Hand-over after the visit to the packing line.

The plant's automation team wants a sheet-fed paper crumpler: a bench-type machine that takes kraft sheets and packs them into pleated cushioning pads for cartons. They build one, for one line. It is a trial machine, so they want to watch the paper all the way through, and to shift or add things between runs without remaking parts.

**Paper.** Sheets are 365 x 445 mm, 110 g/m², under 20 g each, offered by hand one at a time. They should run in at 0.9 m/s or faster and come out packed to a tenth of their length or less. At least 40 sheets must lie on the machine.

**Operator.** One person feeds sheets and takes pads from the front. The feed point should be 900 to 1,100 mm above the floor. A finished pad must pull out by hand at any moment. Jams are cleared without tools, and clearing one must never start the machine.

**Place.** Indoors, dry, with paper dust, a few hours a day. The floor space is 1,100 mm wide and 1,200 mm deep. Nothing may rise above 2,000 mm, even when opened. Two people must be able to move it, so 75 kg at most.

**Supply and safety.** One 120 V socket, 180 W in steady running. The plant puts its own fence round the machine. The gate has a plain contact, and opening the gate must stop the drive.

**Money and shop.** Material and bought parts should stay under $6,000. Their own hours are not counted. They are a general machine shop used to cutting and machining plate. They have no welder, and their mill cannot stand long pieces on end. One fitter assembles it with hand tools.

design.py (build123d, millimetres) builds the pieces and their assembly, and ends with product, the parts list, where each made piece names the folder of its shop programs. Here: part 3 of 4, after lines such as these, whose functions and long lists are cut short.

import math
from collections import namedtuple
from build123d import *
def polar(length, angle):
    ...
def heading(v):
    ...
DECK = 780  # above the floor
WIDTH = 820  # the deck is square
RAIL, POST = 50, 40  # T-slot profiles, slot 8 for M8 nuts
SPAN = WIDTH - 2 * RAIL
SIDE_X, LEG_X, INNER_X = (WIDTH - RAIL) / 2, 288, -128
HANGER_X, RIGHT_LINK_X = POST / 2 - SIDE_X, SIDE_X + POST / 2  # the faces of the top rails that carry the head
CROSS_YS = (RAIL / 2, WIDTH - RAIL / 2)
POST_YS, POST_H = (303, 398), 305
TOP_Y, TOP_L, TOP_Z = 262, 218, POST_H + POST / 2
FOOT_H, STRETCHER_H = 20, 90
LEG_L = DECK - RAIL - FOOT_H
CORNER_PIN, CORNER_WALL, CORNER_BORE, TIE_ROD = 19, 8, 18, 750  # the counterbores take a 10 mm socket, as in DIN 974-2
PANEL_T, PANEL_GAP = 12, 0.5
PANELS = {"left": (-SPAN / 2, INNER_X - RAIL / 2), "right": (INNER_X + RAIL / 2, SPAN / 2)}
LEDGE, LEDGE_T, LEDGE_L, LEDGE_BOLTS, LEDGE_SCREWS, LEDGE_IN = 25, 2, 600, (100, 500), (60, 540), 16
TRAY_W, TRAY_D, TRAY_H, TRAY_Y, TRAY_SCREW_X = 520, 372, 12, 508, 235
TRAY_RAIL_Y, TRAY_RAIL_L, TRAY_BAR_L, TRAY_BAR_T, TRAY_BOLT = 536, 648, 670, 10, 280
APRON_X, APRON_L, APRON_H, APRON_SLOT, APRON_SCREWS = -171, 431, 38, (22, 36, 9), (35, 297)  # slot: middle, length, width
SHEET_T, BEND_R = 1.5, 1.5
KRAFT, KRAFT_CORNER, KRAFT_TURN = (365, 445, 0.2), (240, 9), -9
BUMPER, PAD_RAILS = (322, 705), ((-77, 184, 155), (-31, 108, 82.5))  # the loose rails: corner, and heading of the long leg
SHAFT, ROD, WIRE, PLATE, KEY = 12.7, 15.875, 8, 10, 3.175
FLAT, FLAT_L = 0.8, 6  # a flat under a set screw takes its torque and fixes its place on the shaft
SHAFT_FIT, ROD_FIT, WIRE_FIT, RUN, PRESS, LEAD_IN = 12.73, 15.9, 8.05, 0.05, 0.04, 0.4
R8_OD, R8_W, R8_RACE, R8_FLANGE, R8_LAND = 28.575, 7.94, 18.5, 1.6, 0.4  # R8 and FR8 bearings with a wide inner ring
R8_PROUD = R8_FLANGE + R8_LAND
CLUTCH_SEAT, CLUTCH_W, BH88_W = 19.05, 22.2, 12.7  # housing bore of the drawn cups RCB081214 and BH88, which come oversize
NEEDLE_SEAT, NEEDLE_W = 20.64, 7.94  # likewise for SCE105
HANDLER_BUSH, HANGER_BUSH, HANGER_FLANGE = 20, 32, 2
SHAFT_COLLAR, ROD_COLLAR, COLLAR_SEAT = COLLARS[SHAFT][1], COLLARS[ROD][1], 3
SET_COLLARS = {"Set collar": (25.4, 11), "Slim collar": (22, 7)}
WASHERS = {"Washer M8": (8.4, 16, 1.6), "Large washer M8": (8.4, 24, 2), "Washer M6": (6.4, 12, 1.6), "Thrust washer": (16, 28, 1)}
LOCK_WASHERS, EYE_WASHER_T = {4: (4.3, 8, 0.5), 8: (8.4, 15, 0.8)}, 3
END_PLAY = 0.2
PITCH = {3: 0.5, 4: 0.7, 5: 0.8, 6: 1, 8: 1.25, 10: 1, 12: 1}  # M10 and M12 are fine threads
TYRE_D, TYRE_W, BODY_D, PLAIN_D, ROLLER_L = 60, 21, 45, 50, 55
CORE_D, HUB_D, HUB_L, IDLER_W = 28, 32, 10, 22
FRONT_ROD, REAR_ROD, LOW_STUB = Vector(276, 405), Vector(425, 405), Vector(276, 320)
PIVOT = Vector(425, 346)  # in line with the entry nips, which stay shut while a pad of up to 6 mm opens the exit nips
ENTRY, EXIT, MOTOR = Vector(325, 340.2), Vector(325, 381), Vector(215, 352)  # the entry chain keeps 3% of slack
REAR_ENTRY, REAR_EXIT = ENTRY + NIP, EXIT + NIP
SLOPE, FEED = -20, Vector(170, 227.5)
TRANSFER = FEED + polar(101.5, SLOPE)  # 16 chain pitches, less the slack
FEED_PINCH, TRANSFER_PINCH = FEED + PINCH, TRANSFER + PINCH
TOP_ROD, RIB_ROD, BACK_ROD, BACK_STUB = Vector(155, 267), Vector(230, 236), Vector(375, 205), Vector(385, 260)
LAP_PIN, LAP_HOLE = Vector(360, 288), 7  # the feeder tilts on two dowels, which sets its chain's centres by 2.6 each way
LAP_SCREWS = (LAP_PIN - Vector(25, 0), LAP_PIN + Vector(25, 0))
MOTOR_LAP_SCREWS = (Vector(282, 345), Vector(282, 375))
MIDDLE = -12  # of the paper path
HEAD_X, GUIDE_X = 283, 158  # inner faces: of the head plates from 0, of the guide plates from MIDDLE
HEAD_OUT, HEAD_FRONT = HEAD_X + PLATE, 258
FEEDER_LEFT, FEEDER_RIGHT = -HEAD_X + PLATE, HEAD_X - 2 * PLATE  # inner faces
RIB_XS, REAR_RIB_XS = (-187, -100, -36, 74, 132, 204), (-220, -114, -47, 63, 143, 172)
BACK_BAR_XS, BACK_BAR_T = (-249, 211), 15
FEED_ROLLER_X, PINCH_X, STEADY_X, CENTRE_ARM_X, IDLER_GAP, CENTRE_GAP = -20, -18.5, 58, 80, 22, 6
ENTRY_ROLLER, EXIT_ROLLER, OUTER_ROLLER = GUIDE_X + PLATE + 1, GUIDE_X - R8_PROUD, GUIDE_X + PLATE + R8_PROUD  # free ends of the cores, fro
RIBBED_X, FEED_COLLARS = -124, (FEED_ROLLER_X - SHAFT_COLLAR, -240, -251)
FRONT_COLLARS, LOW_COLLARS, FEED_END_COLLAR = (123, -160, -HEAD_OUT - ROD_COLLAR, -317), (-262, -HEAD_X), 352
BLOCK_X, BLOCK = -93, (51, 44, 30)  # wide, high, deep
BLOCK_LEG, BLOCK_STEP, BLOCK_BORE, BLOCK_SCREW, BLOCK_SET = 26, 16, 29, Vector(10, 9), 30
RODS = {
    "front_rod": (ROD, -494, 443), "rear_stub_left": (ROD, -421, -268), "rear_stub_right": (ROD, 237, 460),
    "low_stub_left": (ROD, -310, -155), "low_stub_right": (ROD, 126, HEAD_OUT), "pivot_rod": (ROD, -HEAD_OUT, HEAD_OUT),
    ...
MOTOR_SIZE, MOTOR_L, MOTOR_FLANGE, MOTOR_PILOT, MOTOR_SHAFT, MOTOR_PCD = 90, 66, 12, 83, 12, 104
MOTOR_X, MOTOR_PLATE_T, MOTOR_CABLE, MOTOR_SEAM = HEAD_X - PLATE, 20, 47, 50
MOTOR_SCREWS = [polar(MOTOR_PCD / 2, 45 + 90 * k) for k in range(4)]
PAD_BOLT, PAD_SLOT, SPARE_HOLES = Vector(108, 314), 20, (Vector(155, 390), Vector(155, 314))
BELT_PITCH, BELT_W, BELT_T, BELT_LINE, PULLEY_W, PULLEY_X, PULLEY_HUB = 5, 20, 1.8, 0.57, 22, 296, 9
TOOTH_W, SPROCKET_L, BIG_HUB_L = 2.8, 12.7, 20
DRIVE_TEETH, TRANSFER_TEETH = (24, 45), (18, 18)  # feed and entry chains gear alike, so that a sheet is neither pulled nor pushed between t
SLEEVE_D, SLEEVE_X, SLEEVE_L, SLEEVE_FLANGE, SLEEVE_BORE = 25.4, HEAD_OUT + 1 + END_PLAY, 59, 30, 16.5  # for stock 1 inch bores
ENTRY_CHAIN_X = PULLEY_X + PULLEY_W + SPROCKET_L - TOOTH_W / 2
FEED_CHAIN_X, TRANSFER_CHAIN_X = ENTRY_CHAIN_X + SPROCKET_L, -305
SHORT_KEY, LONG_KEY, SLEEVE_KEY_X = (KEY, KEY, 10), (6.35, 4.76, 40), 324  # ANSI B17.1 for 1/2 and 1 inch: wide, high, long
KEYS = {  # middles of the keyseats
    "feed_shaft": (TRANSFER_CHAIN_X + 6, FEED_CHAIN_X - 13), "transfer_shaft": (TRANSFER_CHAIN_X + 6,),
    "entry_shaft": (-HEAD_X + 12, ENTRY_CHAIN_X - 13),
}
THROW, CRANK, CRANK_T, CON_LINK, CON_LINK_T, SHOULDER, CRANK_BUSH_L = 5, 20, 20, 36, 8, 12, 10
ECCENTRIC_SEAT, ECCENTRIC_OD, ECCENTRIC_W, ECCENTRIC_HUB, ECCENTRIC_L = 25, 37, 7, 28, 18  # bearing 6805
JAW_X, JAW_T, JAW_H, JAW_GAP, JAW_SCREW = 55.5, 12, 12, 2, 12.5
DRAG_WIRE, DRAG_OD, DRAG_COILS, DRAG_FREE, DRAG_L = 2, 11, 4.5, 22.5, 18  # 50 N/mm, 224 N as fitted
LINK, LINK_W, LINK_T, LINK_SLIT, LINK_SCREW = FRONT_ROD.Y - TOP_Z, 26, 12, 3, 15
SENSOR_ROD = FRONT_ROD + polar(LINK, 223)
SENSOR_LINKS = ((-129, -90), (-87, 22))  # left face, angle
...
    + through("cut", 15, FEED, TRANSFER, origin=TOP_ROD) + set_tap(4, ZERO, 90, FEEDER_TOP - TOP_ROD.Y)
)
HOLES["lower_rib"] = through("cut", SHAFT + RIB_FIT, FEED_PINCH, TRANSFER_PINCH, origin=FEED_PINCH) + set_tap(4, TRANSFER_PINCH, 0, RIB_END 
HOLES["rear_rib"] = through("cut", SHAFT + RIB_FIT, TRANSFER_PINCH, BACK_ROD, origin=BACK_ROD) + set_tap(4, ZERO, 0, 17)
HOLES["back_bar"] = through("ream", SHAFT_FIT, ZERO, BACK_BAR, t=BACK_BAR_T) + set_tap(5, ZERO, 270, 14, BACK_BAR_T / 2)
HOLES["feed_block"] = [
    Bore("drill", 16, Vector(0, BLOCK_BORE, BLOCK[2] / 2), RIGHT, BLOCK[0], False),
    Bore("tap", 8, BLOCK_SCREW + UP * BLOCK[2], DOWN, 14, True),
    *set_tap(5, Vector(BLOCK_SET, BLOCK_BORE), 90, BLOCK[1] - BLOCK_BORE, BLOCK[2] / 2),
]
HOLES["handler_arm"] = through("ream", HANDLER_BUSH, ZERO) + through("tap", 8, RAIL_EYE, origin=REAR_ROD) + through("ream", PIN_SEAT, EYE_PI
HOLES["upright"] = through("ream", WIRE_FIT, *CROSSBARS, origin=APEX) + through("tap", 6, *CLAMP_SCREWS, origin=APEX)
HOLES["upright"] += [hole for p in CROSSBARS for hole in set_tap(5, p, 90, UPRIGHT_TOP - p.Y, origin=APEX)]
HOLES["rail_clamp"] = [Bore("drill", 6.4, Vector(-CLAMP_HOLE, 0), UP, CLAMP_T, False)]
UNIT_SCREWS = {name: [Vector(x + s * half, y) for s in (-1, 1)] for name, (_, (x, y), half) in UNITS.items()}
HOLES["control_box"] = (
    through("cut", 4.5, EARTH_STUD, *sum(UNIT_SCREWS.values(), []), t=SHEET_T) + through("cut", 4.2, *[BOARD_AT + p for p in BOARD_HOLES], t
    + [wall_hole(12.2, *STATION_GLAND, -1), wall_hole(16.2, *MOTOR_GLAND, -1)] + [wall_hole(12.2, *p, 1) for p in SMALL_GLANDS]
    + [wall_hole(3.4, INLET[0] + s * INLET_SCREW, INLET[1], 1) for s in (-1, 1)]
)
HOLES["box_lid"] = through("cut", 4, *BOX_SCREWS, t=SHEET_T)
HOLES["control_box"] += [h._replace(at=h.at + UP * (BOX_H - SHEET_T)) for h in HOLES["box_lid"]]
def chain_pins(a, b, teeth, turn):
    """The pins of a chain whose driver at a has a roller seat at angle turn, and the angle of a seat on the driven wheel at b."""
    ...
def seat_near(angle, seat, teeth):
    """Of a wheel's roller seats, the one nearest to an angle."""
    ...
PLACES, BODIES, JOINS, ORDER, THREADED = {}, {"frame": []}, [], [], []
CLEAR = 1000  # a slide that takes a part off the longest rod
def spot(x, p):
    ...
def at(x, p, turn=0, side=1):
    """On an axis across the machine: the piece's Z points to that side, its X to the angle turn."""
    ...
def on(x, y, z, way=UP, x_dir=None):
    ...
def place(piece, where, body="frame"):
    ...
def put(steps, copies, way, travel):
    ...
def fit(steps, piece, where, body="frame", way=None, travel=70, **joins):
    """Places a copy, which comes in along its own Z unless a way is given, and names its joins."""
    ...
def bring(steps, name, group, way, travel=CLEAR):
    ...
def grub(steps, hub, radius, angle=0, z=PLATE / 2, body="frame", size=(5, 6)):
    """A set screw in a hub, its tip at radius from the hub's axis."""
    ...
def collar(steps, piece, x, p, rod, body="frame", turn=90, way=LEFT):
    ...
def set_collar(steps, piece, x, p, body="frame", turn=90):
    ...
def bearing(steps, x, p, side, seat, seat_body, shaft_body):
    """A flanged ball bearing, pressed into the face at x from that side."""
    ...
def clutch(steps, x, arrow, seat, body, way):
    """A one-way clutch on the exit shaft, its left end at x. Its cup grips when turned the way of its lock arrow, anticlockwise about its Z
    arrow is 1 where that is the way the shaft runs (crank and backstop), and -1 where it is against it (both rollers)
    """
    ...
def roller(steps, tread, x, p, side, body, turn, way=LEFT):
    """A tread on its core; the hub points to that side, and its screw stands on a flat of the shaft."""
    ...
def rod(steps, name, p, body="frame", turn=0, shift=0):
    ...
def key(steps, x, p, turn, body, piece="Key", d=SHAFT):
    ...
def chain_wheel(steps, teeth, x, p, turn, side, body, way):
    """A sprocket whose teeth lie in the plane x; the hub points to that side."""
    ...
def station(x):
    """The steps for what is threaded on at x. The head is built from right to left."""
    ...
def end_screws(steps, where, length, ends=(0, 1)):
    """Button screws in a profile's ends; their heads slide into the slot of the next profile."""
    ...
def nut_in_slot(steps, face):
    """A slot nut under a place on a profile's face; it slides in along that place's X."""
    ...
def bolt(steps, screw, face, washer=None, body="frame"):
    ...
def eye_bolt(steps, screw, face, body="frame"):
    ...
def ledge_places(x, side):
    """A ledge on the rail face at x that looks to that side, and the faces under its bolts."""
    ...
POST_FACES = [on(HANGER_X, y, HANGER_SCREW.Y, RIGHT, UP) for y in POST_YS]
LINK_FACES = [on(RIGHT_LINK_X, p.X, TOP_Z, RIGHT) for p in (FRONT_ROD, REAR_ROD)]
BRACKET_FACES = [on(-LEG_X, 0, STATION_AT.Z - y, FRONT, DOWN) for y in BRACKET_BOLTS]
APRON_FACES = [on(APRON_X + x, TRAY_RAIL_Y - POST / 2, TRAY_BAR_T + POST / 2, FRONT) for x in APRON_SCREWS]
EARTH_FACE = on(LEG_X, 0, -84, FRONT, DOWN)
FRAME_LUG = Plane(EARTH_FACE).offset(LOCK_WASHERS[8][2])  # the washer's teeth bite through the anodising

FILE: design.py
def build_stand():
    low = STRETCHER_H - DECK
    where = on(POST / 2 - LEG_X, WIDTH / 2, low, RIGHT)
    fit(ORDER, "Cross stretcher", where)
    end_screws(ORDER, where, PROFILES["cross_stretcher"][1])
    for side in (-1, 1):
        where = on(side * LEG_X, RAIL, low, BACK)
        fit(ORDER, "Side stretcher", where, travel=WIDTH)
        end_screws(ORDER, where, SPAN)
        for y in CROSS_YS:
            where = on(side * LEG_X, y, FOOT_H - DECK)
            fit(ORDER, "Leg", where, travel=200)
            if side > 0 and y == CROSS_YS[0]:
                nut_in_slot(ORDER, EARTH_FACE)
                fit(ORDER, "Lock washer M8", EARTH_FACE)
                fit(ORDER, "Frame earth lug", FRAME_LUG.location)
                bolt(ORDER, "Hex bolt M8x16", FRAME_LUG.offset(LUG_T).location, "Washer M8")
            for face in BRACKET_FACES if side < 0 and y == CROSS_YS[0] else ():
                nut_in_slot(ORDER, face)
            fit(ORDER, "Levelling foot", where, way=DOWN)
            end_screws(ORDER, where, LEG_L, (1,))
    for y in CROSS_YS:
        fit(ORDER, "Cross rail", on(-SPAN / 2, y, -RAIL / 2, RIGHT), travel=WIDTH)
    for p in TRAY_SCREWS[2:]:
        nut_in_slot(ORDER, on(p.X, p.Y, 0))

    group, where = [], on(INNER_X, RAIL, -RAIL / 2, BACK)
    fit(group, "Inner rail", where)
    end_screws(group, where, SPAN)
    for side in (-1, 1):
        for face in ledge_places(INNER_X + side * RAIL / 2, side)[1]:
            nut_in_slot(group, face)
    bring(ORDER, "inner rail", group, LEFT, WIDTH / 2)

    for side, name in ((-1, "Left"), (1, "Right")):
        group, inward = [], LEFT * side
        fit(group, "Side rail", on(side * SIDE_X, RAIL, -RAIL / 2, BACK))
        for face in ledge_places(side * SPAN / 2, -side)[1]:
            nut_in_slot(group, face)
        for y, piece, face in zip(POST_YS, (name + " post", "Rear post"), POST_FACES):
            post, where = [], on(side * SIDE_X, y, 0)
            copy = fit(post, piece, where)
            end_screws(post, where, POST_H)
            if side < 0:
                nut_in_slot(post, face)
            bring(group, copy.lower(), post, BACK)
        fit(group, "Top rail", on(side * SIDE_X, TOP_Y, TOP_Z, BACK), travel=WIDTH)
        for face in LINK_FACES if side > 0 else ():
            nut_in_slot(group, face)
        later = []
        for y, along, piece in zip(CROSS_YS, (BACK, FRONT), ("Front corner", "Rear corner")):
            corner, where = [], on(side * SIDE_X, y, -RAIL / 2, inward.cross(along), inward)
            block = fit(corner, piece, where)
            for hole in CORNER_DOWELS:
                fit(corner, "Dowel 8x20", where * Plane(hole.at + hole.along * hole.depth, z_dir=-hole.along).location, press=block)
            bring(group, block.lower(), corner, -along, 60)
            fasteners = [(later, RIGHT, "Cap screw M8x25")]
            if along is FRONT:
                fit(group, "Tie rod", on(side * SIDE_X, RAIL - 15 + TIE_ROD, -RAIL / 2, BACK), travel=WIDTH)
                fasteners.append((group, BACK, "Nut M6"))
            for steps, way, fastener in fasteners:
                fit(steps, fastener, where * Plane(way * (RAIL / 2 - CORNER_WALL), z_dir=-way).location)
                fit(steps, "Corner plug", where * Plane(way * -RAIL / 2, z_dir=-way).location, press=block)
        bring(ORDER, name.lower() + " side frame", group, -inward, 100)
        ORDER.extend(later)

    for name, edges in PANELS.items():
        screws = []
        for x, side in zip(edges, (1, -1)):
            where, faces = ledge_places(x, side)
            fit(ORDER, "Ledge", where, way=UP, travel=400)
            for face in faces:
                bolt(ORDER, "Button screw M8x12", face * Pos(0, 0, LEDGE_T))
            screws += [where * Plane((LEDGE_IN, LEDGE_T, z), z_dir=BACK).location for z in LEDGE_SCREWS]
        fit(ORDER, name.capitalize() + " panel", on(sum(edges) / 2, WIDTH / 2, -PANEL_T), travel=400)
        for face in screws:
            bolt(ORDER, "Tapping screw 3.5x13", face)
    for side, deck in ((-1, "Left panel-1"), (1, "Right panel-1")):
        fit(ORDER, "Bumper", on(side * BUMPER[0], BUMPER[1], 0), glue=deck)

    fit(ORDER, "Tray bar", on(MIDDLE, TRAY_RAIL_Y, 0), travel=400)
    group, top = [], TRAY_BAR_T + POST
    fit(group, "Tray rail", on(MIDDLE - TRAY_RAIL_L / 2, TRAY_RAIL_Y, top - POST / 2, RIGHT))
    for side in (-1, 1):
        nut_in_slot(group, on(MIDDLE + side * TRAY_BOLT, TRAY_RAIL_Y, TRAY_BAR_T, DOWN))
        nut_in_slot(group, on(side * TRAY_SCREW_X, TRAY_RAIL_Y, top))
    for face in APRON_FACES:
        nut_in_slot(group, face)
    fit(group, "Tray apron", on(APRON_X, TRAY_RAIL_Y - POST / 2, TRAY_BAR_T, FRONT))
    for face in APRON_FACES:
        bolt(group, "Black screw M8x12", face * Pos(0, 0, SHEET_T), "Washer M8")
    bring(ORDER, "tray rail", group, UP, 400)
    for side in (-1, 1):
        bolt(ORDER, "Button screw M8x35", on(MIDDLE + side * TRAY_BOLT, TRAY_RAIL_Y, -PANEL_T, DOWN), "Large washer M8")
        fit(ORDER, "Tray post", on(side * TRAY_SCREW_X, CROSS_YS[1], 0))
    fit(ORDER, "Tray", on(0, TRAY_MIDDLE.Y, top), travel=400)
    for p, screw in zip(TRAY_SCREWS, (12, 12, 65, 65)):
        bolt(ORDER, f"Button screw M8x{screw}", on(p.X, p.Y, top + SHEET_T))


def pair_x(side, inner, t=PLATE):
    """The left face of one of two plates whose inner faces lie inner from the middle of the paper path."""
    return MIDDLE + (inner if side > 0 else -inner - t)


def build_swing_frame():
    """The rear rollers between their plates, and the handler on the coupling bar."""
    steps, turn = [], 150

    def side_plate(side):
        group, x = [], pair_x(side, GUIDE_X)
        copy = fit(group, "Swing plate", at(x, PIVOT), "swing frame")
        fit(group, "Rod bush", at(x, PIVOT), "swing frame", press=copy)
        bearing(group, MIDDLE + side * (GUIDE_X + PLATE), REAR_ENTRY, side, copy, "swing frame", "rear entry shaft")
        bearing(group, MIDDLE + side * GUIDE_X, REAR_EXIT, -side, copy, "swing frame", "rear exit shaft")
        fit(group, "Dowel 6x20", at(MIDDLE + side * (GUIDE_X + PLATE), PIVOT + polar(STOP_R, SWING_PIN), 0, -side), "swing frame", press=copy)
        grub(group, at(x, REAR_ROD), ROD / 2, body="swing frame")
        bring(steps, copy.lower(), group, LEFT)

    def inboard(side):
        where = at(pair_x(side, STOP_X), PIVOT)
        fit(steps, "Swing stop", where, way=LEFT, travel=CLEAR)
        grub(steps, where, ROD / 2 - FLAT)
        collar(steps, "Rod collar", pair_x(side, GUIDE_X - ROD_COLLAR, ROD_COLLAR), REAR_ROD, bar, "swing frame")
        roller(steps, "Plain tread", MIDDLE + side * EXIT_ROLLER, REAR_EXIT, -side, "rear exit shaft", turn)

    def centre_arm(side):
        group, x = [], pair_x(side, CENTRE_ARM_X)
        where = at(x, REAR_ROD, heading(REAR_ENTRY - REAR_ROD))
        copy = fit(group, "Centre arm", where, "swing frame")
        fit(group, "Shaft bush", at(x, REAR_ENTRY), "swing frame", press=copy)
        grub(group, where, ROD / 2, 180, body="swing frame")
        bring(steps, copy.lower(), group, LEFT)

    def brake():
        """The nut sets the drag: 0.75 N m as drawn, or 30 N at the treads, where a sheet of 110 g buckles under 16 N."""
        group, along = [], heading(REAR_ROD - REAR_EXIT)
        for x, side in ((JAW_X, 1), (JAW_X + JAW_T, -1)):
            where = at(x, REAR_EXIT, along, side)
            fit(group, "Brake jaw", where, "swing frame", where.y_axis.direction, clamp=bar)
        top, under = (at(JAW_X, REAR_EXIT, along) * Plane((JAW_SCREW, side * JAW_H, JAW_T / 2), z_dir=BACK * side).location for side in (1, -1))
        bolt(group, "Button screw M6x50", top, body="swing frame")
        fit(group, "Drag spring", under, "swing frame")
        fit(group, "Lock nut M6", under * Pos(0, 0, DRAG_L), "swing frame")
        bring(steps, "brake", group, LEFT)

    def catch():
        group, where = [], at(CATCH_X, PIVOT)
        fit(group, "Catch plate", where)
        plunger, seat = [], where * Pos(polar(CATCH_R, CATCH_ANGLE))
        put(plunger, [place("Catch body", seat), place("Catch pin", seat, "catch pin")], RIGHT, 70)
        fit(plunger, "Thin nut M10", seat * Pos(0, 0, PLATE), way=LEFT)
        bring(group, "plunger", plunger, RIGHT, 70)
        seat = where * Pos(polar(CATCH_R, SWITCH_ANGLE))
        fit(group, "Swing switch", seat * Pos(0, 0, SWITCH_GAP - CATCH_GAP))
        fit(group, "Thin nut M12", seat * Pos(0, 0, PLATE))
        bring(steps, "catch", group, RIGHT)
        grub(steps, where, ROD / 2 - FLAT)

    def stay(group, side):
        """The arm's stop, and its friction: both arms together hold 5 N m, against 3.7 N m of weight."""
        face = at(MIDDLE + side * (GUIDE_X + PLATE), STAY, 0, side)
        outer = face * Pos(0, 0, NUT_M6 + FRICTION_T + PLATE)
        fit(group, "Friction pad", outer, "swing frame")
        fit(group, "Drag spring", outer * Pos(0, 0, FRICTION_T), "swing frame")
        bolt(group, "Button screw M6x50", outer * Pos(0, 0, FRICTION_T + DRAG_L), body="swing frame")
        fit(group, "Friction pad", face * Pos(0, 0, NUT_M6), "swing frame", LEFT * side)
        fit(group, "Nut M6", face, "swing frame", LEFT * side)

    side_plate(1)
    rod(steps, "pivot_rod", PIVOT)
    bar = rod(steps, "coupling_bar", REAR_ROD, "swing frame")
    rod(steps, "rear_entry_shaft", REAR_ENTRY, "rear entry shaft", turn)
    rod(steps, "rear_exit_shaft", REAR_EXIT, "rear exit shaft", turn)
    catch()
    inboard(1)
    centre_arm(1)
    brake()
    for side in (1, -1):
        roller(steps, "Plain tread", MIDDLE + side * CENTRE_GAP / 2, REAR_ENTRY, side, "rear entry shaft", turn)
    centre_arm(-1)
    inboard(-1)
    side_plate(-1)

    for side, (_, eye_x) in zip((-1, 1), SPRING_XS):
        out, group = RIGHT * side, []
        roller(steps, "Plain tread", MIDDLE + side * OUTER_ROLLER, REAR_ENTRY, side, "rear entry shaft", turn, out)
        arm = fit(group, "Handler arm", at(pair_x(side, HANDLER_X + WIRE / 2), REAR_ROD), "handler")
        fit(group, "Handler bush", at(MIDDLE + side * (GUIDE_X + PLATE + HANDLER_BUSH_GAP), REAR_ROD, 0, side), "handler", -out, press=arm)
        fit(group, "Dowel 6x16", at(MIDDLE + side * (HANDLER_X + WIRE / 2 + PLATE), EYE_PIN, 0, -side), "handler", press=arm)  # keys the rail's eye
        fit(group, "Handler rail", at(MIDDLE + side * HANDLER_X, APEX), "handler", -out)
        eye_bolt(group, "Button screw M8x20", at(MIDDLE + side * (HANDLER_X - WIRE / 2), RAIL_EYE, 0, -side), "handler")
        stay(group, side)
        bring(steps, arm.lower(), group, out)
        inner, outer = (eye_x - EYE_T / 2 - ROD_COLLAR - END_PLAY, eye_x + EYE_T / 2 + END_PLAY)[::side]
        collar(steps, "Rod collar", inner, REAR_ROD, bar, "swing frame", 0, out)
        fit(steps, "Spring eye", at(eye_x - EYE_T / 2, REAR_ROD, 180), SIDES[side] + " spring eye", out, 200)
        collar(steps, "Rod collar", outer, REAR_ROD, bar, "swing frame", 0, out)

    group = []
    for side in (1, -1):
        x = pair_x(side, HANDLER_X - WIRE / 2 - PLATE)
        fit(group, "Upright", at(x, APEX), "handler", LEFT)
        for p in CROSSBARS:
            if side > 0:
                rod(group, "crossbar", p, "handler")
            fit(group, "Countersunk screw M5x30", on(x + PLATE / 2, p.X, p.Y + WIRE / 2 + 30), "handler")
    bring(steps, "crossbars", group, UP, 200)
    for side in (-1, 1):
        for p, angle in zip(CLAMP_SCREWS, CLAMP_ANGLES):
            where = at(MIDDLE + side * (HANDLER_X - WIRE / 2 + CLAMP_GAP), p, angle + 180, side)
            fit(steps, "Rail clamp", where * Pos(CLAMP_HOLE, 0), "handler")
            bolt(steps, "Button screw M6x20", where * Pos(0, 0, CLAMP_T), body="handler")
    bring(station(HEAD_X - 1), "swing frame", steps, LEFT)
    for x, when in ((HEAD_X, HEAD_X - 2), (-HEAD_OUT, -HEAD_OUT - 1)):
        grub(station(when), at(x, PIVOT), ROD / 2 - FLAT)


ENTRY_PINS, ENTRY_SEAT = chain_pins(FRONT_ROD, ENTRY, DRIVE_TEETH, 90)
FEED_PINS, FEED_SEAT = chain_pins(FRONT_ROD, FEED, DRIVE_TEETH, 90)
ENTRY_TURN = seat_near(118, ENTRY_SEAT, DRIVE_TEETH[1])  # the eccentric stands at the start of its pull
FEED_TURN = seat_near(165, FEED_SEAT, DRIVE_TEETH[1])
TRANSFER_PINS, TRANSFER_SEAT = chain_pins(FEED, TRANSFER, TRANSFER_TEETH, FEED_TURN)
TRANSFER_TURN = seat_near(145, TRANSFER_SEAT, TRANSFER_TEETH[1])
ECCENTRIC = ENTRY + polar(THROW, ENTRY_TURN)


def crank_angle(centre, reach):
    """Where the crank points when its pin lies reach from centre."""
    gap = centre - EXIT
    return heading(gap) - math.degrees(math.acos((CRANK**2 + gap.length**2 - reach**2) / (2 * CRANK * gap.length)))


CRANK_TURN = crank_angle(ECCENTRIC, CON_LINK)
CRANK_PIN = EXIT + polar(CRANK, CRANK_TURN)
EXIT_STEP = crank_angle(ENTRY, CON_LINK - THROW) - crank_angle(ENTRY, CON_LINK + THROW)  # 29 degrees for each turn of the entry shaft
LINK_X = -HEAD_X + R8_PROUD
CRANK_X = LINK_X + CON_LINK_T + (SHOULDER - CRANK_BUSH_L) / 2
CRANK_CLUTCH_X = CRANK_X + (CRANK_T - CLUTCH_W) / 2
IDLER_XS = {side: pair_x(side, IDLER_GAP / 2, IDLER_W) for side in (1, -1)}
SIDES = {1: "right", -1: "left"}

def build_head():
    for side in (1, -1):
        group, x = [], HEAD_X if side > 0 else -HEAD_OUT
        copy = fit(group, SIDES[side].capitalize() + " head plate", at(x, FRONT_ROD))
        bearing(group, side * HEAD_X, ENTRY, -side, copy, "frame", "entry shaft")
        fit(group, "Dowel 6x28" if side > 0 else "Dowel 6x20", at(side * HEAD_OUT, LAP_PIN, 0, -side), press=copy)
        for p, angle, _ in HEAD_SETS:
            if p is not PIVOT:
                grub(group, at(x, p), ROD / 2, angle)
        if side > 0:
            fit(group, "Motor plate", at(MOTOR_X, MOTOR), way=LEFT)
            for p in MOTOR_LAP_SCREWS:
                bolt(group, "Cap screw M6x20", at(MOTOR_X, p, 0, -1))
            fit(group, "Motor pad", at(HEAD_OUT, PAD_BOLT))
            bolt(group, "Hex bolt M8x30", at(MOTOR_X, PAD_BOLT, 0, -1), "Washer M8")
            station(HEAD_OUT).extend(group)
        else:
            housing = fit(group, "Backstop housing", at(-HEAD_X, EXIT, 0, -1), press=copy)
            clutch(group, -HEAD_X - CLUTCH_W, 1, housing, "frame", LEFT)
            fit(group, "Cable tab", on(-HEAD_OUT, TAB_SCREW.X + TAB_HOLE, TAB_SCREW.Y + TAB_EAR / 2 - TAB_H), way=LEFT)
            bolt(group, "Button screw M4x8", at(-HEAD_OUT - SHEET_T, TAB_SCREW, 0, -1))
            bring(station(x), copy.lower(), group, LEFT)

    steps = station(HEAD_X)
    front, rear_right = rod(steps, "front_rod", FRONT_ROD), rod(steps, "rear_stub_right", REAR_ROD)
    rod(steps, "low_stub_right", LOW_STUB)
    entry = rod(steps, "entry_shaft", ENTRY, "entry shaft", ENTRY_TURN)
    collar(steps, "Rod collar", HEAD_X - 2 * ROD_COLLAR, REAR_ROD, rear_right, turn=20)
    collar(steps, "Shaft collar", HEAD_X - R8_PROUD - SHAFT_COLLAR, ENTRY, entry, "entry shaft", 0)

    for side in (1, -1):
        x = MIDDLE + side * ENTRY_ROLLER
        roller(station(x + side * TYRE_W), "Stepped tread", x, ENTRY, side, "entry shaft", ENTRY_TURN)
        x = pair_x(side, GUIDE_X + PLATE, LINK_T)
        fit(steps := station(x), "Guide block", at(x, FRONT_ROD), way=LEFT, travel=CLEAR)
        grub(steps, at(x, FRONT_ROD), ROD / 2, 90, LINK_T / 2)
        group, x = [], pair_x(side, GUIDE_X)
        copy = fit(group, "Guide plate", at(x, FRONT_ROD))
        bearing(group, MIDDLE + side * GUIDE_X, EXIT, -side, copy, "frame", "exit shaft")
        fit(group, "Shaft bush", at(x, ENTRY), press=copy)
        bring(steps := station(x), copy.lower(), group, LEFT)
        grub(steps, at(x, FRONT_ROD), ROD / 2, 90)
        if side > 0:
            exit_shaft = rod(steps, "exit_shaft", EXIT, "exit shaft")
        else:
            low_left = rod(steps, "low_stub_left", LOW_STUB)
            collar(steps, "Rod collar", x + PLATE, LOW_STUB, low_left, turn=115)
            steps[-1] = {"put": steps[-1]["put"], "path": [[20, 0, 0], [0, -300, 0]]}
            collar(steps, "Rod collar", x - ROD_COLLAR, LOW_STUB, low_left, turn=115)

        # A slow roller overruns on its clutch bearing when a pad is pulled out; it is one body with its shaft
        group, x = [], MIDDLE + side * EXIT_ROLLER
        where = at(x, EXIT, 0, -side)
        core = fit(group, "Exit core", where, "exit shaft")
        fit(group, "Stepped tread", where, "exit shaft", overmould=core)
        clutch(group, pair_x(side, EXIT_ROLLER - CLUTCH_W, CLUTCH_W), -1, core, "exit shaft", RIGHT * side)
        fit(group, "Roller needle bearing", where * Pos(0, 0, ROLLER_L - BH88_W), "exit shaft", press=core)
        bring(station(x - side * TYRE_W), core.lower(), group, LEFT)
        x = pair_x(side, EXIT_ROLLER - ROLLER_L - SHAFT_COLLAR, SHAFT_COLLAR)
        collar(station(x), "Shaft collar", x, EXIT, exit_shaft, "exit shaft")

        group, x, body = [], IDLER_XS[side], SIDES[side] + " idler"
        copy = fit(group, "Idler", at(x, ENTRY), body)
        bearing(group, x, ENTRY, -1, copy, body, "entry shaft")
        bearing(group, x + IDLER_W, ENTRY, 1, copy, body, "entry shaft")
        bring(station(x), copy.lower(), group, LEFT)
        x = pair_x(side, IDLER_GAP / 2 + IDLER_W + R8_PROUD, SHAFT_COLLAR)
        collar(station(x), "Shaft collar", x, ENTRY, entry, "entry shaft", 60)
    x = MIDDLE - IDLER_GAP / 2 + R8_PROUD
    fit(station(x), "Idler spacer", at(x, ENTRY), "entry shaft", LEFT, CLEAR)
    fit(station(RIBBED_X), "Ribbed sleeve", at(RIBBED_X, ENTRY), "entry shaft", LEFT, CLEAR, press=entry)

    group = []
    copy = fit(group, "Steady", at(STEADY_X, ENTRY, 90), "steady")
    for p, side in ((ENTRY, 1), (EXIT, -1)):
        fit(group, "Shaft bush", at(STEADY_X, p), "steady", press=copy)
    for x, side in ((STEADY_X + PLATE, 1), (STEADY_X, -1)):
        fit(group, "Steady cheek", at(x, ENTRY, 90, side), "steady")
        bolt(group, "Button screw M4x12", at(x, ENTRY, 90, side) * Pos(HOLES["steady_cheek"][1].at), body="steady")
    bring(station(STEADY_X), "steady", group, LEFT)
    slim = SET_COLLARS["Slim collar"][1]
    for x in (STEADY_X + PLATE + CHEEK_T + END_PLAY, STEADY_X - CHEEK_T - END_PLAY - slim):
        set_collar(station(x), "Slim collar", x, ENTRY, "entry shaft")

    # The stepping drive.
    for x in (CRANK_CLUTCH_X + CLUTCH_W + END_PLAY, CRANK_CLUTCH_X - END_PLAY - slim):
        set_collar(station(x), "Slim collar", x, EXIT, "exit shaft")
    key(steps := station(CRANK_X), KEYS["entry_shaft"][0], ENTRY, ENTRY_TURN, "entry shaft")
    group = []
    link = fit(group, "Connecting link", at(LINK_X, ECCENTRIC, heading(CRANK_PIN - ECCENTRIC)), "link")
    where = at(LINK_X + CON_LINK_T - ECCENTRIC_W, ECCENTRIC)
    outer, inner = place("Eccentric bearing outer", where, "link"), place("Eccentric bearing inner", where, "entry shaft")
    JOINS.append([outer, link, "press"])
    put(group, [outer, inner], RIGHT, 30)
    fit(group, "Eccentric", at(LINK_X, ECCENTRIC, ENTRY_TURN), "entry shaft", press=inner)
    grub(group, at(LINK_X, ENTRY, ENTRY_TURN), (SHAFT + KEY) / 2, 0, ECCENTRIC_SET, "entry shaft")
    crank = []
    copy = fit(crank, "Crank", at(CRANK_X, EXIT, CRANK_TURN), "crank")
    clutch(crank, CRANK_CLUTCH_X, 1, copy, "crank", RIGHT)
    fit(crank, "Crank bush", at(CRANK_X, CRANK_PIN), "crank", press=copy)
    bring(group, "crank", crank, UP, 100)
    fit(group, "Shoulder screw", at(LINK_X + CON_LINK_T + SHOULDER, CRANK_PIN), "link")
    bring(steps, "stepping drive", group, LEFT)

    for eye_x, _ in SPRING_XS:
        fit(station(eye_x), "Spring eye", at(eye_x - EYE_T / 2, FRONT_ROD), way=LEFT, travel=CLEAR, linked=front)
        for x in (eye_x + EYE_T / 2, eye_x - EYE_T / 2 - ROD_COLLAR):
            collar(station(x), "Rod collar", x, FRONT_ROD, front, turn=60)
    for x in FRONT_COLLARS:
        collar(station(x), "Rod collar", x, FRONT_ROD, front, turn=60)
    for x in LOW_COLLARS:
        collar(station(x), "Rod collar", x, LOW_STUB, low_left, turn=60)
    rod(station(-HEAD_OUT - 1), "rear_stub_left", REAR_ROD)
    for p, turn in zip((FRONT_ROD, REAR_ROD), HANGER_TURNS):
        group, x = [], HANGER_X
        copy = fit(group, "Hanger", at(x, p, turn))
        fit(group, "Hanger bush", at(x - HANGER_FLANGE, p), way=LEFT, press=copy)
        grub(group, at(x, p, turn), HANGER_BUSH / 2 + PRESS, 270, size=(4, 4))
        fit(group, "Dowel 6x20", at(x + PLATE, p + polar(HANGER_REST, turn), 0, -1), press=copy)
        bring(station(x), copy.lower(), group, LEFT)


def build_feeder():
    for side, face in ((1, FEEDER_RIGHT), (-1, FEEDER_LEFT)):
        group, x = [], face if side > 0 else face - PLATE
        steps, copy = station(x), fit(group, "Feeder plate", at(x, FEED))
        bearing(group, face, FEED, -side, copy, "frame", "feed shaft")
        bearing(group, face, TRANSFER, -side, copy, "frame", "transfer shaft")
        for p, angle, _ in FEEDER_SETS:
            grub(group, at(x, p), (ROD if p is TOP_ROD else SHAFT) / 2, angle)
        if side > 0:
            for p in LAP_SCREWS:
                fit(steps, "Feeder spacer", at(x + PLATE, p), way=LEFT, travel=CLEAR)
        bring(steps, copy.lower(), group, LEFT)
        for p in LAP_SCREWS:
            bolt(steps if side > 0 else station(-HEAD_OUT - 1), "Cap screw M6x30" if side > 0 else "Cap screw M6x20", at(side * HEAD_OUT, p, 0, side))

    steps = station(FEEDER_RIGHT - 1)
    feed, transfer = rod(steps, "feed_shaft", FEED, "feed shaft", FEED_TURN), rod(steps, "transfer_shaft", TRANSFER, "transfer shaft", TRANSFER_TURN)
    top, rib, pinch = rod(steps, "top_rod", TOP_ROD), rod(steps, "rib_rod", RIB_ROD), rod(steps, "pinch_rod", FEED_PINCH)
    for p in (TRANSFER_PINCH, BACK_ROD):
        rod(steps, "back_rod", p)
    rod(steps, "back_stub", BACK_STUB, shift=BACK_BAR_XS[1])
    rod(station(BACK_BAR_XS[0] - 1), "back_stub", BACK_STUB, shift=BACK_BAR_XS[0] + BACK_BAR_T - RODS["back_stub"][2])
    collar(steps, "Black rod collar", FEEDER_RIGHT - ROD_COLLAR, TOP_ROD, top)
    collar(steps, "Black shaft collar", FEEDER_RIGHT - SHAFT_COLLAR, RIB_ROD, rib)
    collar(steps, "Black shaft collar", FEEDER_RIGHT - SHAFT_COLLAR, FEED_PINCH, pinch, turn=0)
    collar(steps, "Black shaft collar", FEEDER_RIGHT + PLATE, FEED_PINCH, pinch, turn=0, way=RIGHT)
    for x in FEED_COLLARS:
        collar(station(x), "Black shaft collar", x, FEED, feed, "feed shaft", 200)

    for shaft, p, under, name, turn in ((feed, FEED, FEED_PINCH, "feed", FEED_TURN), (transfer, TRANSFER, TRANSFER_PINCH, "transfer", TRANSFER_TURN)):
        body = name + " shaft"
        for x in (FEEDER_RIGHT - R8_PROUD - SHAFT_COLLAR, FEEDER_LEFT + R8_PROUD):
            collar(station(x), "Black shaft collar", x, p, shaft, body)
        roller(station(FEED_ROLLER_X + ROLLER_L), "Stepped tread", FEED_ROLLER_X, p, 1, body, turn)
        where = at(PINCH_X + R8_W - R8_FLANGE, under)
        put(station(PINCH_X), [place("Pinch bearing outer", where, name + " pinch"), place("Pinch bearing inner", where)], LEFT, CLEAR)
        for x in (PINCH_X + R8_W + R8_LAND, PINCH_X - R8_LAND - SET_COLLARS["Set collar"][1]):
            set_collar(station(x), "Set collar", x, under, turn=250)
        key(steps := station(TRANSFER_CHAIN_X), KEYS[name + "_shaft"][0], p, turn, body)
        chain_wheel(steps, TRANSFER_TEETH[0], TRANSFER_CHAIN_X, p, turn, 1, body, LEFT)
    x = FEED_ROLLER_X + ROLLER_L + HUB_L
    collar(station(x), "Shaft collar", x, FEED, feed, "feed shaft", 0)

    ribs = (("Upper rib", RIB_XS, TOP_ROD, ROD, 90), ("Lower rib", RIB_XS, FEED_PINCH, SHAFT, 0), ("Rear rib", REAR_RIB_XS, BACK_ROD, SHAFT, 0))
    for piece, xs, p, d, angle in ribs:
        for x in xs:
            fit(steps := station(x - PLATE / 2), piece, at(x - PLATE / 2, p), way=LEFT, travel=CLEAR)
            grub(steps, at(x - PLATE / 2, TRANSFER_PINCH if p is FEED_PINCH else p), d / 2, angle, size=(4, 8))
    for x in BACK_BAR_XS:
        where = at(x, BACK_ROD, heading(BACK_STUB - BACK_ROD))
        fit(steps := station(x), "Back bar", where, way=LEFT, travel=CLEAR)
        grub(steps, where, SHAFT / 2, 270, BACK_BAR_T / 2)
    where = on(BLOCK_X, TOP_ROD.X + BLOCK[2] / 2, TOP_ROD.Y - BLOCK_BORE, FRONT)
    fit(steps := station(BLOCK_X), "Feed block", where, way=LEFT, travel=CLEAR)
    grub(steps, at(BLOCK_X, TOP_ROD), ROD / 2, 90, BLOCK_SET)
    bolt(steps, "Black screw M8x12", where * Pos(BLOCK_SCREW + UP * BLOCK[2]))


def clamp_link(steps, x, p, turn, side, held, way, sensor=None):
    """A link with its left face at x, clamped on the rod at p; sensor: the way that one in its other eye looks."""
    group, where = [], at(x if side > 0 else x + LINK_T, p, turn, side)
    copy = fit(group, "Clamp link" if sensor is None else "Sensor link", where, clamp=held)
    if x == RIGHT_LINK_X:
        fit(group, "Dowel 6x20", where * Plane(LINK_REST + UP * LINK_T, z_dir=DOWN).location, press=copy)
    if sensor is not None:
        fit(group, "Sheet sensor", at(x + LINK_T - SENSOR_L, p + polar(LINK, turn), sensor), way=LEFT, clamp=copy)
    for along in (LINK_SCREW, LINK - LINK_SCREW):
        bolt(group, "Cap screw M5x25", where * Plane((along, LINK_W / 2, LINK_T / 2), z_dir=BACK).location)
    bring(steps, copy.lower(), group, way)
    return copy


def build_drive(steps):
    """What goes on from outside once the head is closed."""
    group = []
    put(group, [place("Motor case", at(MOTOR_X, MOTOR)), place("Motor rotor", at(MOTOR_X, MOTOR), "motor rotor")], UP, 100)
    fit(group, "Motor pulley", at(PULLEY_X, MOTOR), "motor rotor")
    grub(group, at(PULLEY_X, MOTOR), MOTOR_SHAFT / 2 - 1, 0, -5, "motor rotor")
    steps += [{"group": "motor", "steps": group}, {"put": ["@motor"], "path": [[-50, 0, 0], [0, -300, 0]]}]
    for p in MOTOR_SCREWS:
        bolt(steps, "Cap screw M6x30", at(MOTOR_X - MOTOR_FLANGE, MOTOR + p, 0, -1), "Washer M6")

    fit(steps, "Thrust washer", at(HEAD_OUT, FRONT_ROD), travel=250)
    group, body = [], "countershaft"
    hub = fit(group, "Drive sleeve", at(SLEEVE_X, FRONT_ROD, 90), body)
    fit(group, "Sleeve needle bearing", at(SLEEVE_X + NEEDLE_W, FRONT_ROD, 0, -1), body, press=hub)
    fit(group, "Sleeve needle bearing", at(SLEEVE_X + SLEEVE_L - NEEDLE_W, FRONT_ROD), body, press=hub)
    key(group, SLEEVE_KEY_X, FRONT_ROD, 90, body, "Long key", SLEEVE_D)
    fit(group, "Large pulley", at(PULLEY_X, FRONT_ROD, 90), body)
    for x in (ENTRY_CHAIN_X, FEED_CHAIN_X):
        chain_wheel(group, DRIVE_TEETH[0], x, FRONT_ROD, 90, -1, body, RIGHT)
    bring(steps, body, group, RIGHT, 250)
    x = SLEEVE_X + SLEEVE_L + END_PLAY
    fit(steps, "Thrust washer", at(x, FRONT_ROD), travel=250)
    collar(steps, "Black rod collar", x + WASHERS["Thrust washer"][2], FRONT_ROD, "Front rod-1", turn=0, way=RIGHT)

    # The endless belt is slid sideways onto the flangeless pulley while the motor is slack
    steps.append({"put": [place("Toothed belt", at(PULLEY_X + (PULLEY_W - BELT_W) / 2, MOTOR))], "in_place": "threaded"})

    key(steps, KEYS["entry_shaft"][1], ENTRY, ENTRY_TURN, "entry shaft")
    chain_wheel(steps, DRIVE_TEETH[1], ENTRY_CHAIN_X, ENTRY, ENTRY_TURN, -1, "entry shaft", RIGHT)
    collar(steps, "Black shaft collar", FEED_CHAIN_X + TOOTH_W / 2 - BIG_HUB_L - SHAFT_COLLAR, FEED, "Feed shaft-1", "feed shaft", 90, RIGHT)
    key(steps, KEYS["feed_shaft"][1], FEED, FEED_TURN, "feed shaft")
    chain_wheel(steps, DRIVE_TEETH[1], FEED_CHAIN_X, FEED, FEED_TURN, -1, "feed shaft", RIGHT)
    collar(steps, "Shaft collar", FEED_END_COLLAR, FEED, "Feed shaft-1", "feed shaft", 20, RIGHT)

    for piece, x, p in (("Entry chain", ENTRY_CHAIN_X, FRONT_ROD), ("Feed chain", FEED_CHAIN_X, FRONT_ROD), ("Transfer chain", TRANSFER_CHAIN_X, FEED)):
        steps.append({"put": [place(piece, at(x, p))], "in_place": "opened"})  # at its clip link
    for front, rear in SPRING_ENDS:
        fit(steps, "Nip spring", Plane(front, z_dir=rear - front).location, way=UP, travel=60)

    for p, held in ((FRONT_ROD, "Front rod-1"), (REAR_ROD, "Rear stub right-1")):
        clamp_link(steps, RIGHT_LINK_X, p, -90, 1, held, RIGHT)
    fit(steps, "Rod cap", at(RODS["rear_stub_right"][2], REAR_ROD), press="Rear stub right-1")
    link = clamp_link(steps, HANGER_X - LINK_T - 3, FRONT_ROD, heading(SENSOR_ROD - FRONT_ROD), -1, "Front rod-1", LEFT)
    carrier = rod(steps, "sensor_rod", SENSOR_ROD)
    JOINS.append([link, carrier, "clamp"])
    # The path sensor looks back at the rising sheet, 128 away, and is set to 145. The tail sensor looks between the two front shafts
    # and past the left centre arm at the entry nips' line, 68 away, and is set to 90. Neither meets anything else within its setting.
    for (x, turn), side, look, rise in zip(SENSOR_LINKS, (-1, 1), (0, -35), (60, -25)):
        clamp_link(steps, x, SENSOR_ROD, turn, side, carrier, RIGHT, look)
        steps[-1] = {"put": steps[-1]["put"], "path": [[RODS["sensor_rod"][2] + SENSOR_L - LINK_T + 2 - x, 0, 0], [0, -60, rise], [0, -400, 0]]}


SPRING_ENDS = [(spot(front, FRONT_ROD + Vector(EYE, 0)), spot(rear, REAR_ROD - Vector(EYE, 0))) for front, rear in SPRING_XS]
EYE_SWING = SWING + heading(PIVOT + polar(REAR_ROD.Y - PIVOT.Y, 90 - SWING) - FRONT_ROD)  # the rear eyes stay in line with their springs
BOX = on(*BOX_AT, -PANEL_T - SHEET_T - BOX_H)
INNER_LUG, OUTER_LUG = (Plane(EARTH_STUD + UP * z, x_dir=x, z_dir=way) for z, x, way in ((SHEET_T + LOCK_WASHERS[4][2], LEFT, UP), (0, FRONT, DOWN)))


def wall(x, z, side):
    return BOX * Plane((x, side * BOX_D / 2, z), x_dir=RIGHT, z_dir=BACK * side).location


def build_controls():
    steps, inside = [], Plane((0, 0, -SHEET_T), z_dir=DOWN).location
    box = fit(steps, "Control box", BOX)
    for p in BOARD_HOLES:
        fit(steps, "Standoff", BOX * Pos(BOARD_AT + p), way=DOWN, press=box)
    for piece, nut, where in (
        ("Gland M16", "Gland nut M16", wall(*MOTOR_GLAND, -1)), ("Gland M12", "Gland nut M12", wall(*STATION_GLAND, -1)),
        *[("Gland M12", "Gland nut M12", wall(*p, 1)) for p in SMALL_GLANDS],
    ):
        fit(steps, piece, where)
        fit(steps, nut, where * inside, travel=45)
    fit(steps, "Mains inlet", wall(*INLET, 1))
    for x in (-INLET_SCREW, INLET_SCREW):
        bolt(steps, "Cap screw M3x10", wall(*INLET, 1) * Pos(x, 0, 3))
        fit(steps, "Nut M3", wall(*INLET, 1) * Pos(x, 0, 0) * inside, travel=20)
    fit(steps, "Earth lug", BOX * OUTER_LUG.location)
    fit(steps, "Earth stud", BOX * OUTER_LUG.offset(LUG_T).location)
    fit(steps, "Lock washer M4", BOX * Pos(EARTH_STUD + UP * SHEET_T), travel=BOX_H)
    fit(steps, "Earth lug", BOX * INNER_LUG.location, travel=BOX_H)
    fit(steps, "Nut M4", BOX * INNER_LUG.offset(LUG_T).location, travel=BOX_H)
    for name, (_, (x, y), _) in UNITS.items():
        fit(steps, name, BOX * Pos(x, y, SHEET_T), travel=BOX_H + 10)
        for p in UNIT_SCREWS[name]:
            bolt(steps, "Button screw M4x8", BOX * Plane(p, z_dir=DOWN).location)
    fit(steps, "Controller board", BOX * Pos(BOARD_AT + UP * STANDOFF), travel=BOX_H)
    for p in BOARD_HOLES:
        bolt(steps, "Cap screw M3x10", BOX * Pos(BOARD_AT + p + UP * (STANDOFF + BOARD[2])))
    fit(steps, "Box lid", BOX * Pos(0, 0, BOX_H))
    bring(ORDER, "control box", steps, DOWN, 200)
    for p in BOX_SCREWS:
        bolt(ORDER, "Tapping screw 3.5x13", BOX * Plane(p + UP * (BOX_H - SHEET_T), z_dir=DOWN).location)


STATION_BASE = on(*STATION_AT)
STATION_TOP = STATION[2] + STATION_LID

def build_station():
    fit(ORDER, "Station bracket", on(STATION_AT.X - STATION[0] / 2, 0, STATION_AT.Z, RIGHT, FRONT), way=FRONT, travel=150)
    for face in BRACKET_FACES:
        bolt(ORDER, "Button screw M8x20", face * Pos(0, 0, BRACKET_T))
    base, lid, inside = [], [], Plane((0, 0, -STATION_WALL), z_dir=DOWN).location
    fit(base, "Station base", STATION_BASE)
    where = STATION_BASE * Plane((-STATION_BUTTON, STATION[1] / 2, STATION_INLET), x_dir=RIGHT, z_dir=BACK).location
    fit(base, "Gland M12", where)
    fit(base, "Gland nut M12", where * inside, travel=20)
    bring(ORDER, "station base", base, UP, 200)
    for side in (-1, 1):
        bolt(ORDER, "Button screw M4x8", STATION_BASE * Pos(side * STATION_FIX, 0, STATION_WALL))
    fit(lid, "Station lid", STATION_BASE * Plane(UP * STATION_TOP, x_dir=RIGHT, z_dir=DOWN).location)
    for piece, side in (("Stop button", 1), ("Start button", -1)):
        where = STATION_BASE * Pos(side * STATION_BUTTON, 0, STATION_TOP)
        fit(lid, piece, where)
        fit(lid, "Button nut", where * inside, travel=45)
    bring(ORDER, "station lid", lid, UP, 200)
    for p in STATION_SCREWS:
        bolt(ORDER, "Button screw M4x30", STATION_BASE * Pos(p + UP * STATION_TOP))


# The cable clips, with X along their cables
CLIP_Y, REAR_CLIP_Y = (y + LAND for y in POST_YS)
POST_OUT, LINK_BACK = SIDE_X + POST / 2, (SENSOR_LINKS[0][0] + LINK_T / 2, SENSOR_ROD.X + LINK_W / 2)
CLIP_SEATS = (
    ("path", "Sensor link-1", on(*LINK_BACK, 310, BACK, UP)), ("tail", "Sensor link-1", on(*LINK_BACK, 348, BACK, LEFT)),
    ("top rail", "Top rail-1", on(-POST_OUT, TOP_Y + 10, TOP_Z - LAND, LEFT)),
    ("left upper", "Left post-1", on(-POST_OUT, CLIP_Y, 270, LEFT, DOWN)), ("left lower", "Left post-1", on(-POST_OUT, CLIP_Y, 45, LEFT, DOWN)),
    ("inner rail", "Inner rail-1", on(INNER_X + 17, 420, -RAIL, DOWN)),
    ("right upper", "Rear post-2", on(POST_OUT, REAR_CLIP_Y, 250, RIGHT, DOWN)), ("right lower", "Rear post-2", on(POST_OUT, REAR_CLIP_Y, 45, RIGHT, DOWN)),
    ("leg", "Leg-1", on(-LEG_X - 17, RAIL, -110, BACK, UP)), ("front", "Inner rail-1", on(INNER_X + 17, 95, -RAIL, DOWN)),
)
CLIPS = {name: where for name, _, where in CLIP_SEATS}
MOTOR_CLIP = on(256, 0, -RAIL / 2 - 17, FRONT, DOWN)  # draws the motor cable clear of the sheet's edge
LOOSE = ("left pad rail", "right pad rail")


def build_loose():
    """A sheet and the two pad rails lie on the deck; each rail rests on its long leg and its knob."""
    fit(ORDER, "Kraft sheet", on(*KRAFT_CORNER, 0) * Rot(0, 0, KRAFT_TURN), travel=60, rests="Right panel-1")
    tilt = math.degrees(math.asin((KNOB - WIRE) / 2 / PAD_SHORT))
    for (x, y, turn), z, lean, body in zip(PAD_RAILS, (0, KRAFT[2]), (tilt, 180 - tilt), LOOSE):
        group, where = [], on(x, y, z + WIRE / 2) * Rot(0, 0, turn) * Rot(lean, 0, 0)
        fit(group, "Pad rail", where, body)
        fit(group, "Ball knob", where * Plane((0, PAD_SHORT, 0), z_dir=BACK).location, body)
        bring(ORDER, body, group, UP, 60)


def build():
    build_stand()
    build_controls()
    build_station()
    build_head()
    build_swing_frame()
    build_feeder()
    head = [step for _, steps in sorted(THREADED, key=lambda s: -s[0]) for step in steps]
    build_drive(head)
    bring(ORDER, "head", head, UP, 400)
    for p in HANGER_BOLTS:
        bolt(ORDER, "Button screw M8x55", at(-POST_OUT, p, 0, -1), "Large washer M8")
    for face in LINK_FACES:
        eye_bolt(ORDER, "Button screw M8x25", face * Pos(0, 0, LINK_T))
    for face in POST_FACES:
        bolt(ORDER, "Button screw M8x22", face * Pos(0, 0, PLATE), "Large washer M8")
    for _, seat, where in CLIP_SEATS:
        fit(ORDER, "Cable clip", where, travel=12, glue=seat)
    fit(ORDER, "Motor cable clip", MOTOR_CLIP, travel=12, glue="Cross rail-1")
    build_loose()


# ---------------------------------------------------------------- product
def copies(piece, shape):
    return [where * shape for where in PLACES[piece]]


def thread(d, start, end, male=False, pitch=None):
    return {"male": male, "d": d, "pitch": pitch or PITCH[d], "from": list(Vector(start)), "to": list(Vector(end))}


def tapped(holes):
    return [thread(h.d, h.at, h.at + h.along * h.depth) for h in holes if h.kind == "tap"]


def made(material, finish, *pieces, **more):
    folders = {piece: piece.lower().replace(" ", "_") for piece in pieces}
    return {piece: {"folder": f, "material": material, "finish": finish, "threads": tapped(HOLES.get(f, ())), **more} for piece, f in folders.items()}


def bought(name, finish, material=None, grams=None, **more):
    return {k: v for k, v in {"bought": name, "finish": finish, "material": material, "grams": grams, **more}.items() if v}


def hinge(name, moves, x, p, base="frame", axis=RIGHT, **more):
    return {"name": name, "type": "hinge", "on": base, "moves": moves, "at": list(spot(x, p)), "axis": list(axis), **more}


def cable(d, finish, *points):
    """A cable on the frame; at each point it heads from the one before to the one after."""
    ways = [(points[min(k + 1, len(points) - 1)] - points[max(k - 1, 0)]).normalized() for k in range(len(points))]
    return {"d": d, "finish": finish, "through": [["frame", list(p), list(way)] for p, way in zip(points, ways)]}


def route(*points):
    return [Vector(x, y, DECK + z) for x, y, z in points]


def in_box(*points):
    return [BOX.position + Vector(p) for p in points]


def through_gland(x, z, side):
    return in_box(*[(x, side * (BOX_D / 2 + out), z) for out in (34, 24, -8, -14)])


def jumper(d, finish, start, end, z):
    """A lead that arches between two terminals in the control box."""
    (x0, y0, z0), (x1, y1, z1) = start, end
    lead = cable(d, finish, *in_box(start, ((x0 + x1) / 2, (y0 + y1) / 2, z), end))
    lead["through"][0][2], lead["through"][-1][2] = list(UP), list(DOWN)
    return lead


def from_lug(lug, d=4):
    return [lug.from_local_coords((d + LUG_L + out, 0, LUG_BARREL / 2 + up)) for out, up in ((0, 0), (6, 0.5), (16, 12))]


def terminal(unit, x, y):
    (_, _, h), (cx, cy), _ = UNITS[unit]
    return cx + x, cy + y, SHEET_T + h


PLUGS = {  # on the board
    "J1": (-30, 25), "J2": (-18, 25), "J3": (-4, 25), "J4": (10, 25), "J9": (25, 25), "J8": (-9, -23), "J6": (8, -25), "J5": (23, -25),
}


def plug(name):
    return BOARD_AT.X + PLUGS[name][0], BOARD_AT.Y + PLUGS[name][1], STANDOFF + BOARD[2]


def through_clips(names, aside):
    return [(CLIPS[name] * Pos(x, aside, CLIP_H)).position for name in names for x in (-CLIP / 2, CLIP / 2)]


def sensor_lead(k, start):
    """Behind the sensor rod, down the outside of the left post, and under the deck to the board."""
    (x, turn), (gx, gz), (px, py, pz), aside = SENSOR_LINKS[k], SMALL_GLANDS[k], plug(f"J{k + 2}"), 3.2 * k - 1.6
    head = [spot(x + LINK_T + out, SENSOR_ROD + polar(LINK, turn)) for out in (0, 6)] + route(*start) + through_clips([("path", "tail")[k]], 0)
    along = route((-145, 236, 344 + 3 * aside), (-190, 234, 346 + aside), (-320, 234, 346 + aside), (-374, 238, 339 + aside), (-405, 248, 322 + aside)) + through_clips(["top rail"], -aside)
    down = route((-411, 304 + aside, 301 + aside)) + through_clips(["left upper", "left lower"], -aside) + route((-416, CLIP_Y + aside, 0), (-416, CLIP_Y + aside, -45))
    under = route((-385, CLIP_Y + 15 + aside, -68)) + through_clips(["inner rail"], -aside) + route((BOX_AT[0] + gx - 30, 438 + 2 * aside, -59))
    return cable(3, "light grey plastic", *head, *along, *down, *under, *through_gland(gx, gz, 1), *in_box((px, py + 30, gz), (px, py, pz + 20), (px, py, pz)))


def switch_lead():
    """Behind the right head plate, down the outside of the rear post, and under the deck to the board."""
    socket, end = Vector(plug("J4")), CATCH_X + SWITCH_GAP - CATCH_GAP + SWITCH_L
    head = [spot(end + out, PIVOT + polar(CATCH_R, SWITCH_ANGLE)) for out in (0, 10)] + route((300, 455, 316), (375, 440, 300), (407, 418, 280))
    down = through_clips(["right upper", "right lower"], 0) + route((416, REAR_CLIP_Y, 0), (416, REAR_CLIP_Y, -45))
    under = route((385, 420, -68), (300, 430, -60), (230, 432, -59))
    return cable(4, "light grey plastic", *head, *down, *under, *through_gland(*SMALL_GLANDS[2], 1), *in_box((33, 80, 58), (5, 55, 62), socket + Vector(8, 10, 40), socket + UP * 14, socket))


def in_station(*points):
    return [STATION_BASE.position + Vector(p) for p in points]


BUTTON_FOOT = STATION_TOP - 35


def station_lead():
    """Four cores: from the stop button, behind the leg and under the deck to the board."""
    x, socket = STATION_BUTTON, Vector(plug("J8"))
    inside = in_station((x, 0, BUTTON_FOOT), (x, 0, BUTTON_FOOT - 4), (x - 5, 0, 15), (x - 18, 0, 9), (-x + 16, 1, 10), (-x + 4, 9, 15), *[(-x, STATION[1] / 2 + out, STATION_INLET) for out in (-14, -8, 24, 34)])
    behind = route((-334, 42, -146), (-315, 58, -140)) + through_clips(["leg"], 0) + route((-296, 60, -80), (-262, 68, -66), (-165, 91, -58)) + through_clips(["front"], 0) + route((50, 95, -59))
    return cable(5, "black rubber", *inside, *behind, *through_gland(*STATION_GLAND, -1), *in_box(socket + Vector(4, -14, 36), socket + UP * 14, socket))


def start_lead(side):
    """One of the two cores that go on to the start button."""
    x, y = STATION_BUTTON, side - 6
    half = [(x, y, BUTTON_FOOT), (x, y, BUTTON_FOOT - 3), (x - 6, y - 2, BUTTON_FOOT - 11)]
    return cable(1.5, "#b02020 plastic", *in_station(*half, *[(-a, b, c) for a, b, c in half[::-1]]))


ALUMINIUM, PROFILE, SHEET, SHAFTING, STEEL = "aluminium 6061-T6", "aluminium 6063-T6", "aluminium 5052-H32", "hardened shaft steel", "steel C45"
BRIGHT, BLACK, ZINC = "polished steel", "blackened steel", "zinc steel"
SCREWS = {
    "Cap screw": ("ISO4762", BLACK, "3x10 4x10 5x25 6x20 6x30 8x25"), "Button screw": ("ISO7380", ZINC, "4x8 4x12 4x30 6x20 6x50 8x12 8x20 8x25 8x35 8x55 8x65"),
    "Set screw": ("ISO4026", BLACK, "4x4 5x6"), "Countersunk screw": ("ISO10642", BLACK, "5x30"), "Hex bolt": ("ISO4017", ZINC, "8x16 8x30"),
    "Black screw": ("ISO7380", BLACK, "8x12"),
}
MOTOR_NAME = "brushless DC motor 24 V 100 W, 2500 rpm, 90 mm frame, with Hall sensors"
CATCH_NAME = "spring-loaded index plunger with rest position GN 617.1-5, M10x1"
FR8_NAME, R8_NAME = (f"ball bearing {size}-ZZ-EE 12.7 x 28.575 x 7.94" for size in ("FR8", "R8"))
PIECES = {
    **made(PROFILE, "aluminium", *[name.replace("_", " ").capitalize() for name in PROFILES], "Ledge", "Station bracket"),
    **made(STEEL, BRIGHT, *[name.replace("_", " ").capitalize() for name in RODS if name not in ("front_rod", "exit_shaft")]),  # bought as ground and polished shafting
    **made(SHAFTING, BRIGHT, "Front rod", "Exit shaft"),  # needles and clutch rollers run on these
    **made(ALUMINIUM, "aluminium", "Front corner", "Rear corner", "Tray bar", "Tray post", "Left head plate", "Right head plate", "Motor plate", "Motor pad"),
    **made(ALUMINIUM, "aluminium", "Guide plate", "Swing plate", "Swing stop", "Catch plate", "Centre arm", "Guide block", "Hanger", "Steady", "Steady cheek"),
    **made(ALUMINIUM, "aluminium", "Roller core", "Feeder plate", "Feeder spacer", "Back bar", "Feed block"),
    **made(ALUMINIUM, "aluminium", "Handler arm", "Upright", "Rail clamp"),
    **made(ALUMINIUM, "#1e1c1a anodised", "Clamp link", "Sensor link"),
    **made(SHEET, "aluminium", "Cable tab", "Control box", "Box lid"),
    **made(SHEET, "#e6e6de paint", "Tray"),
    **made(SHEET, "#4a4638 paint", "Tray apron"),
    **made("plywood", "#e6bc6e varnish", "Left panel", "Right panel"),
    **made("PC", "clear", "Upper rib", "Lower rib", "Rear rib"),
    **made("rubber", "#d6a012 plastic", "Stepped tread", "Plain tread"),  # polyurethane rubber, 70 Shore A
    **made("phenolic laminate", "grey plastic", "Brake jaw", "Friction pad"),
    **made("acetal (POM)", "#ece8d4 plastic", "Idler", "Ribbed sleeve"),
    **made("acetal (POM)", "black plastic", "Hanger bush", "Handler bush"),
    **made(STEEL, BLACK, "Drive sleeve"),
    **made(STEEL, BRIGHT, "Exit core", "Eccentric", "Connecting link", "Crank", "Backstop housing", "Idler spacer", "Eye washer"),
    **made("stainless steel 304", BRIGHT, "Spring eye"),
    **made("spring steel", ZINC, "Nip spring", "Drag spring"),
    **made("structural steel S355", ZINC, "Handler rail"),
    **made("mild steel S235", ZINC, "Pad rail", threads=[thread(WIRE, (0, PAD_SHORT, 0), (0, PAD_SHORT - KNOB_THREAD - 2, 0), True)]),
    **{f"{kind} M{size}": bought(f"{norm} M{size}", finish) for kind, (norm, finish, sizes) in SCREWS.items() for size in sizes.split()},
    **{f"Dowel {size}": bought(f"hardened dowel pin DIN 6325, {size}", BRIGHT, "bearing steel 100Cr6") for size in ("6x16", "6x20", "6x28")},
    "Dowel 8x20": bought("ISO2338 8x20", BRIGHT),
    **{f"Nut M{d}": bought(f"ISO4032 M{d}", ZINC) for d in (3, 4, 6)},
    **{f"Thin nut M{d}": bought(f"ISO4035 M{d}x1", ZINC) for d in (10, 12)},
    "Lock nut M6": bought("ISO7040 M6", ZINC),
    "Button screw M8x22": bought("ISO7380 M8x22", BLACK),
    "Set screw M4x8": bought("ISO4026 M4x8", ZINC),
    "Corner plug": bought(f"push-in cover cap for {CORNER_BORE} mm holes", "light grey plastic", "LDPE"),
    "Catch body": bought(CATCH_NAME, BLACK, "steel", threads=[thread(10, ZERO, UP * CATCH_THREAD, True)]),
    "Catch pin": bought(CATCH_NAME, "black plastic", "steel", 9),
    "Tie rod": bought(f"ROD M6x{TIE_ROD}", ZINC),
    **{f"Gland M{d}": bought(f"GLAND M{d}", "black plastic") for d in (12, 16)},
    **{f"Gland nut M{d}": bought(f"gland lock nut M{d}x1.5", "black plastic", "PA6", threads=[thread(d, ZERO, UP * 5, pitch=1.5)]) for d in (12, 16)},
    "Tapping screw 3.5x13": bought("TAPPING 3.5x13", ZINC),
    "Standoff": bought(f"STANDOFF M3x{STANDOFF}", ZINC),
    "Earth stud": bought("ISO7380 M4x12", ZINC),
    "Earth lug": bought("crimp ring terminal DIN 46234, M4, 2.5 square mm", ZINC, "copper"),
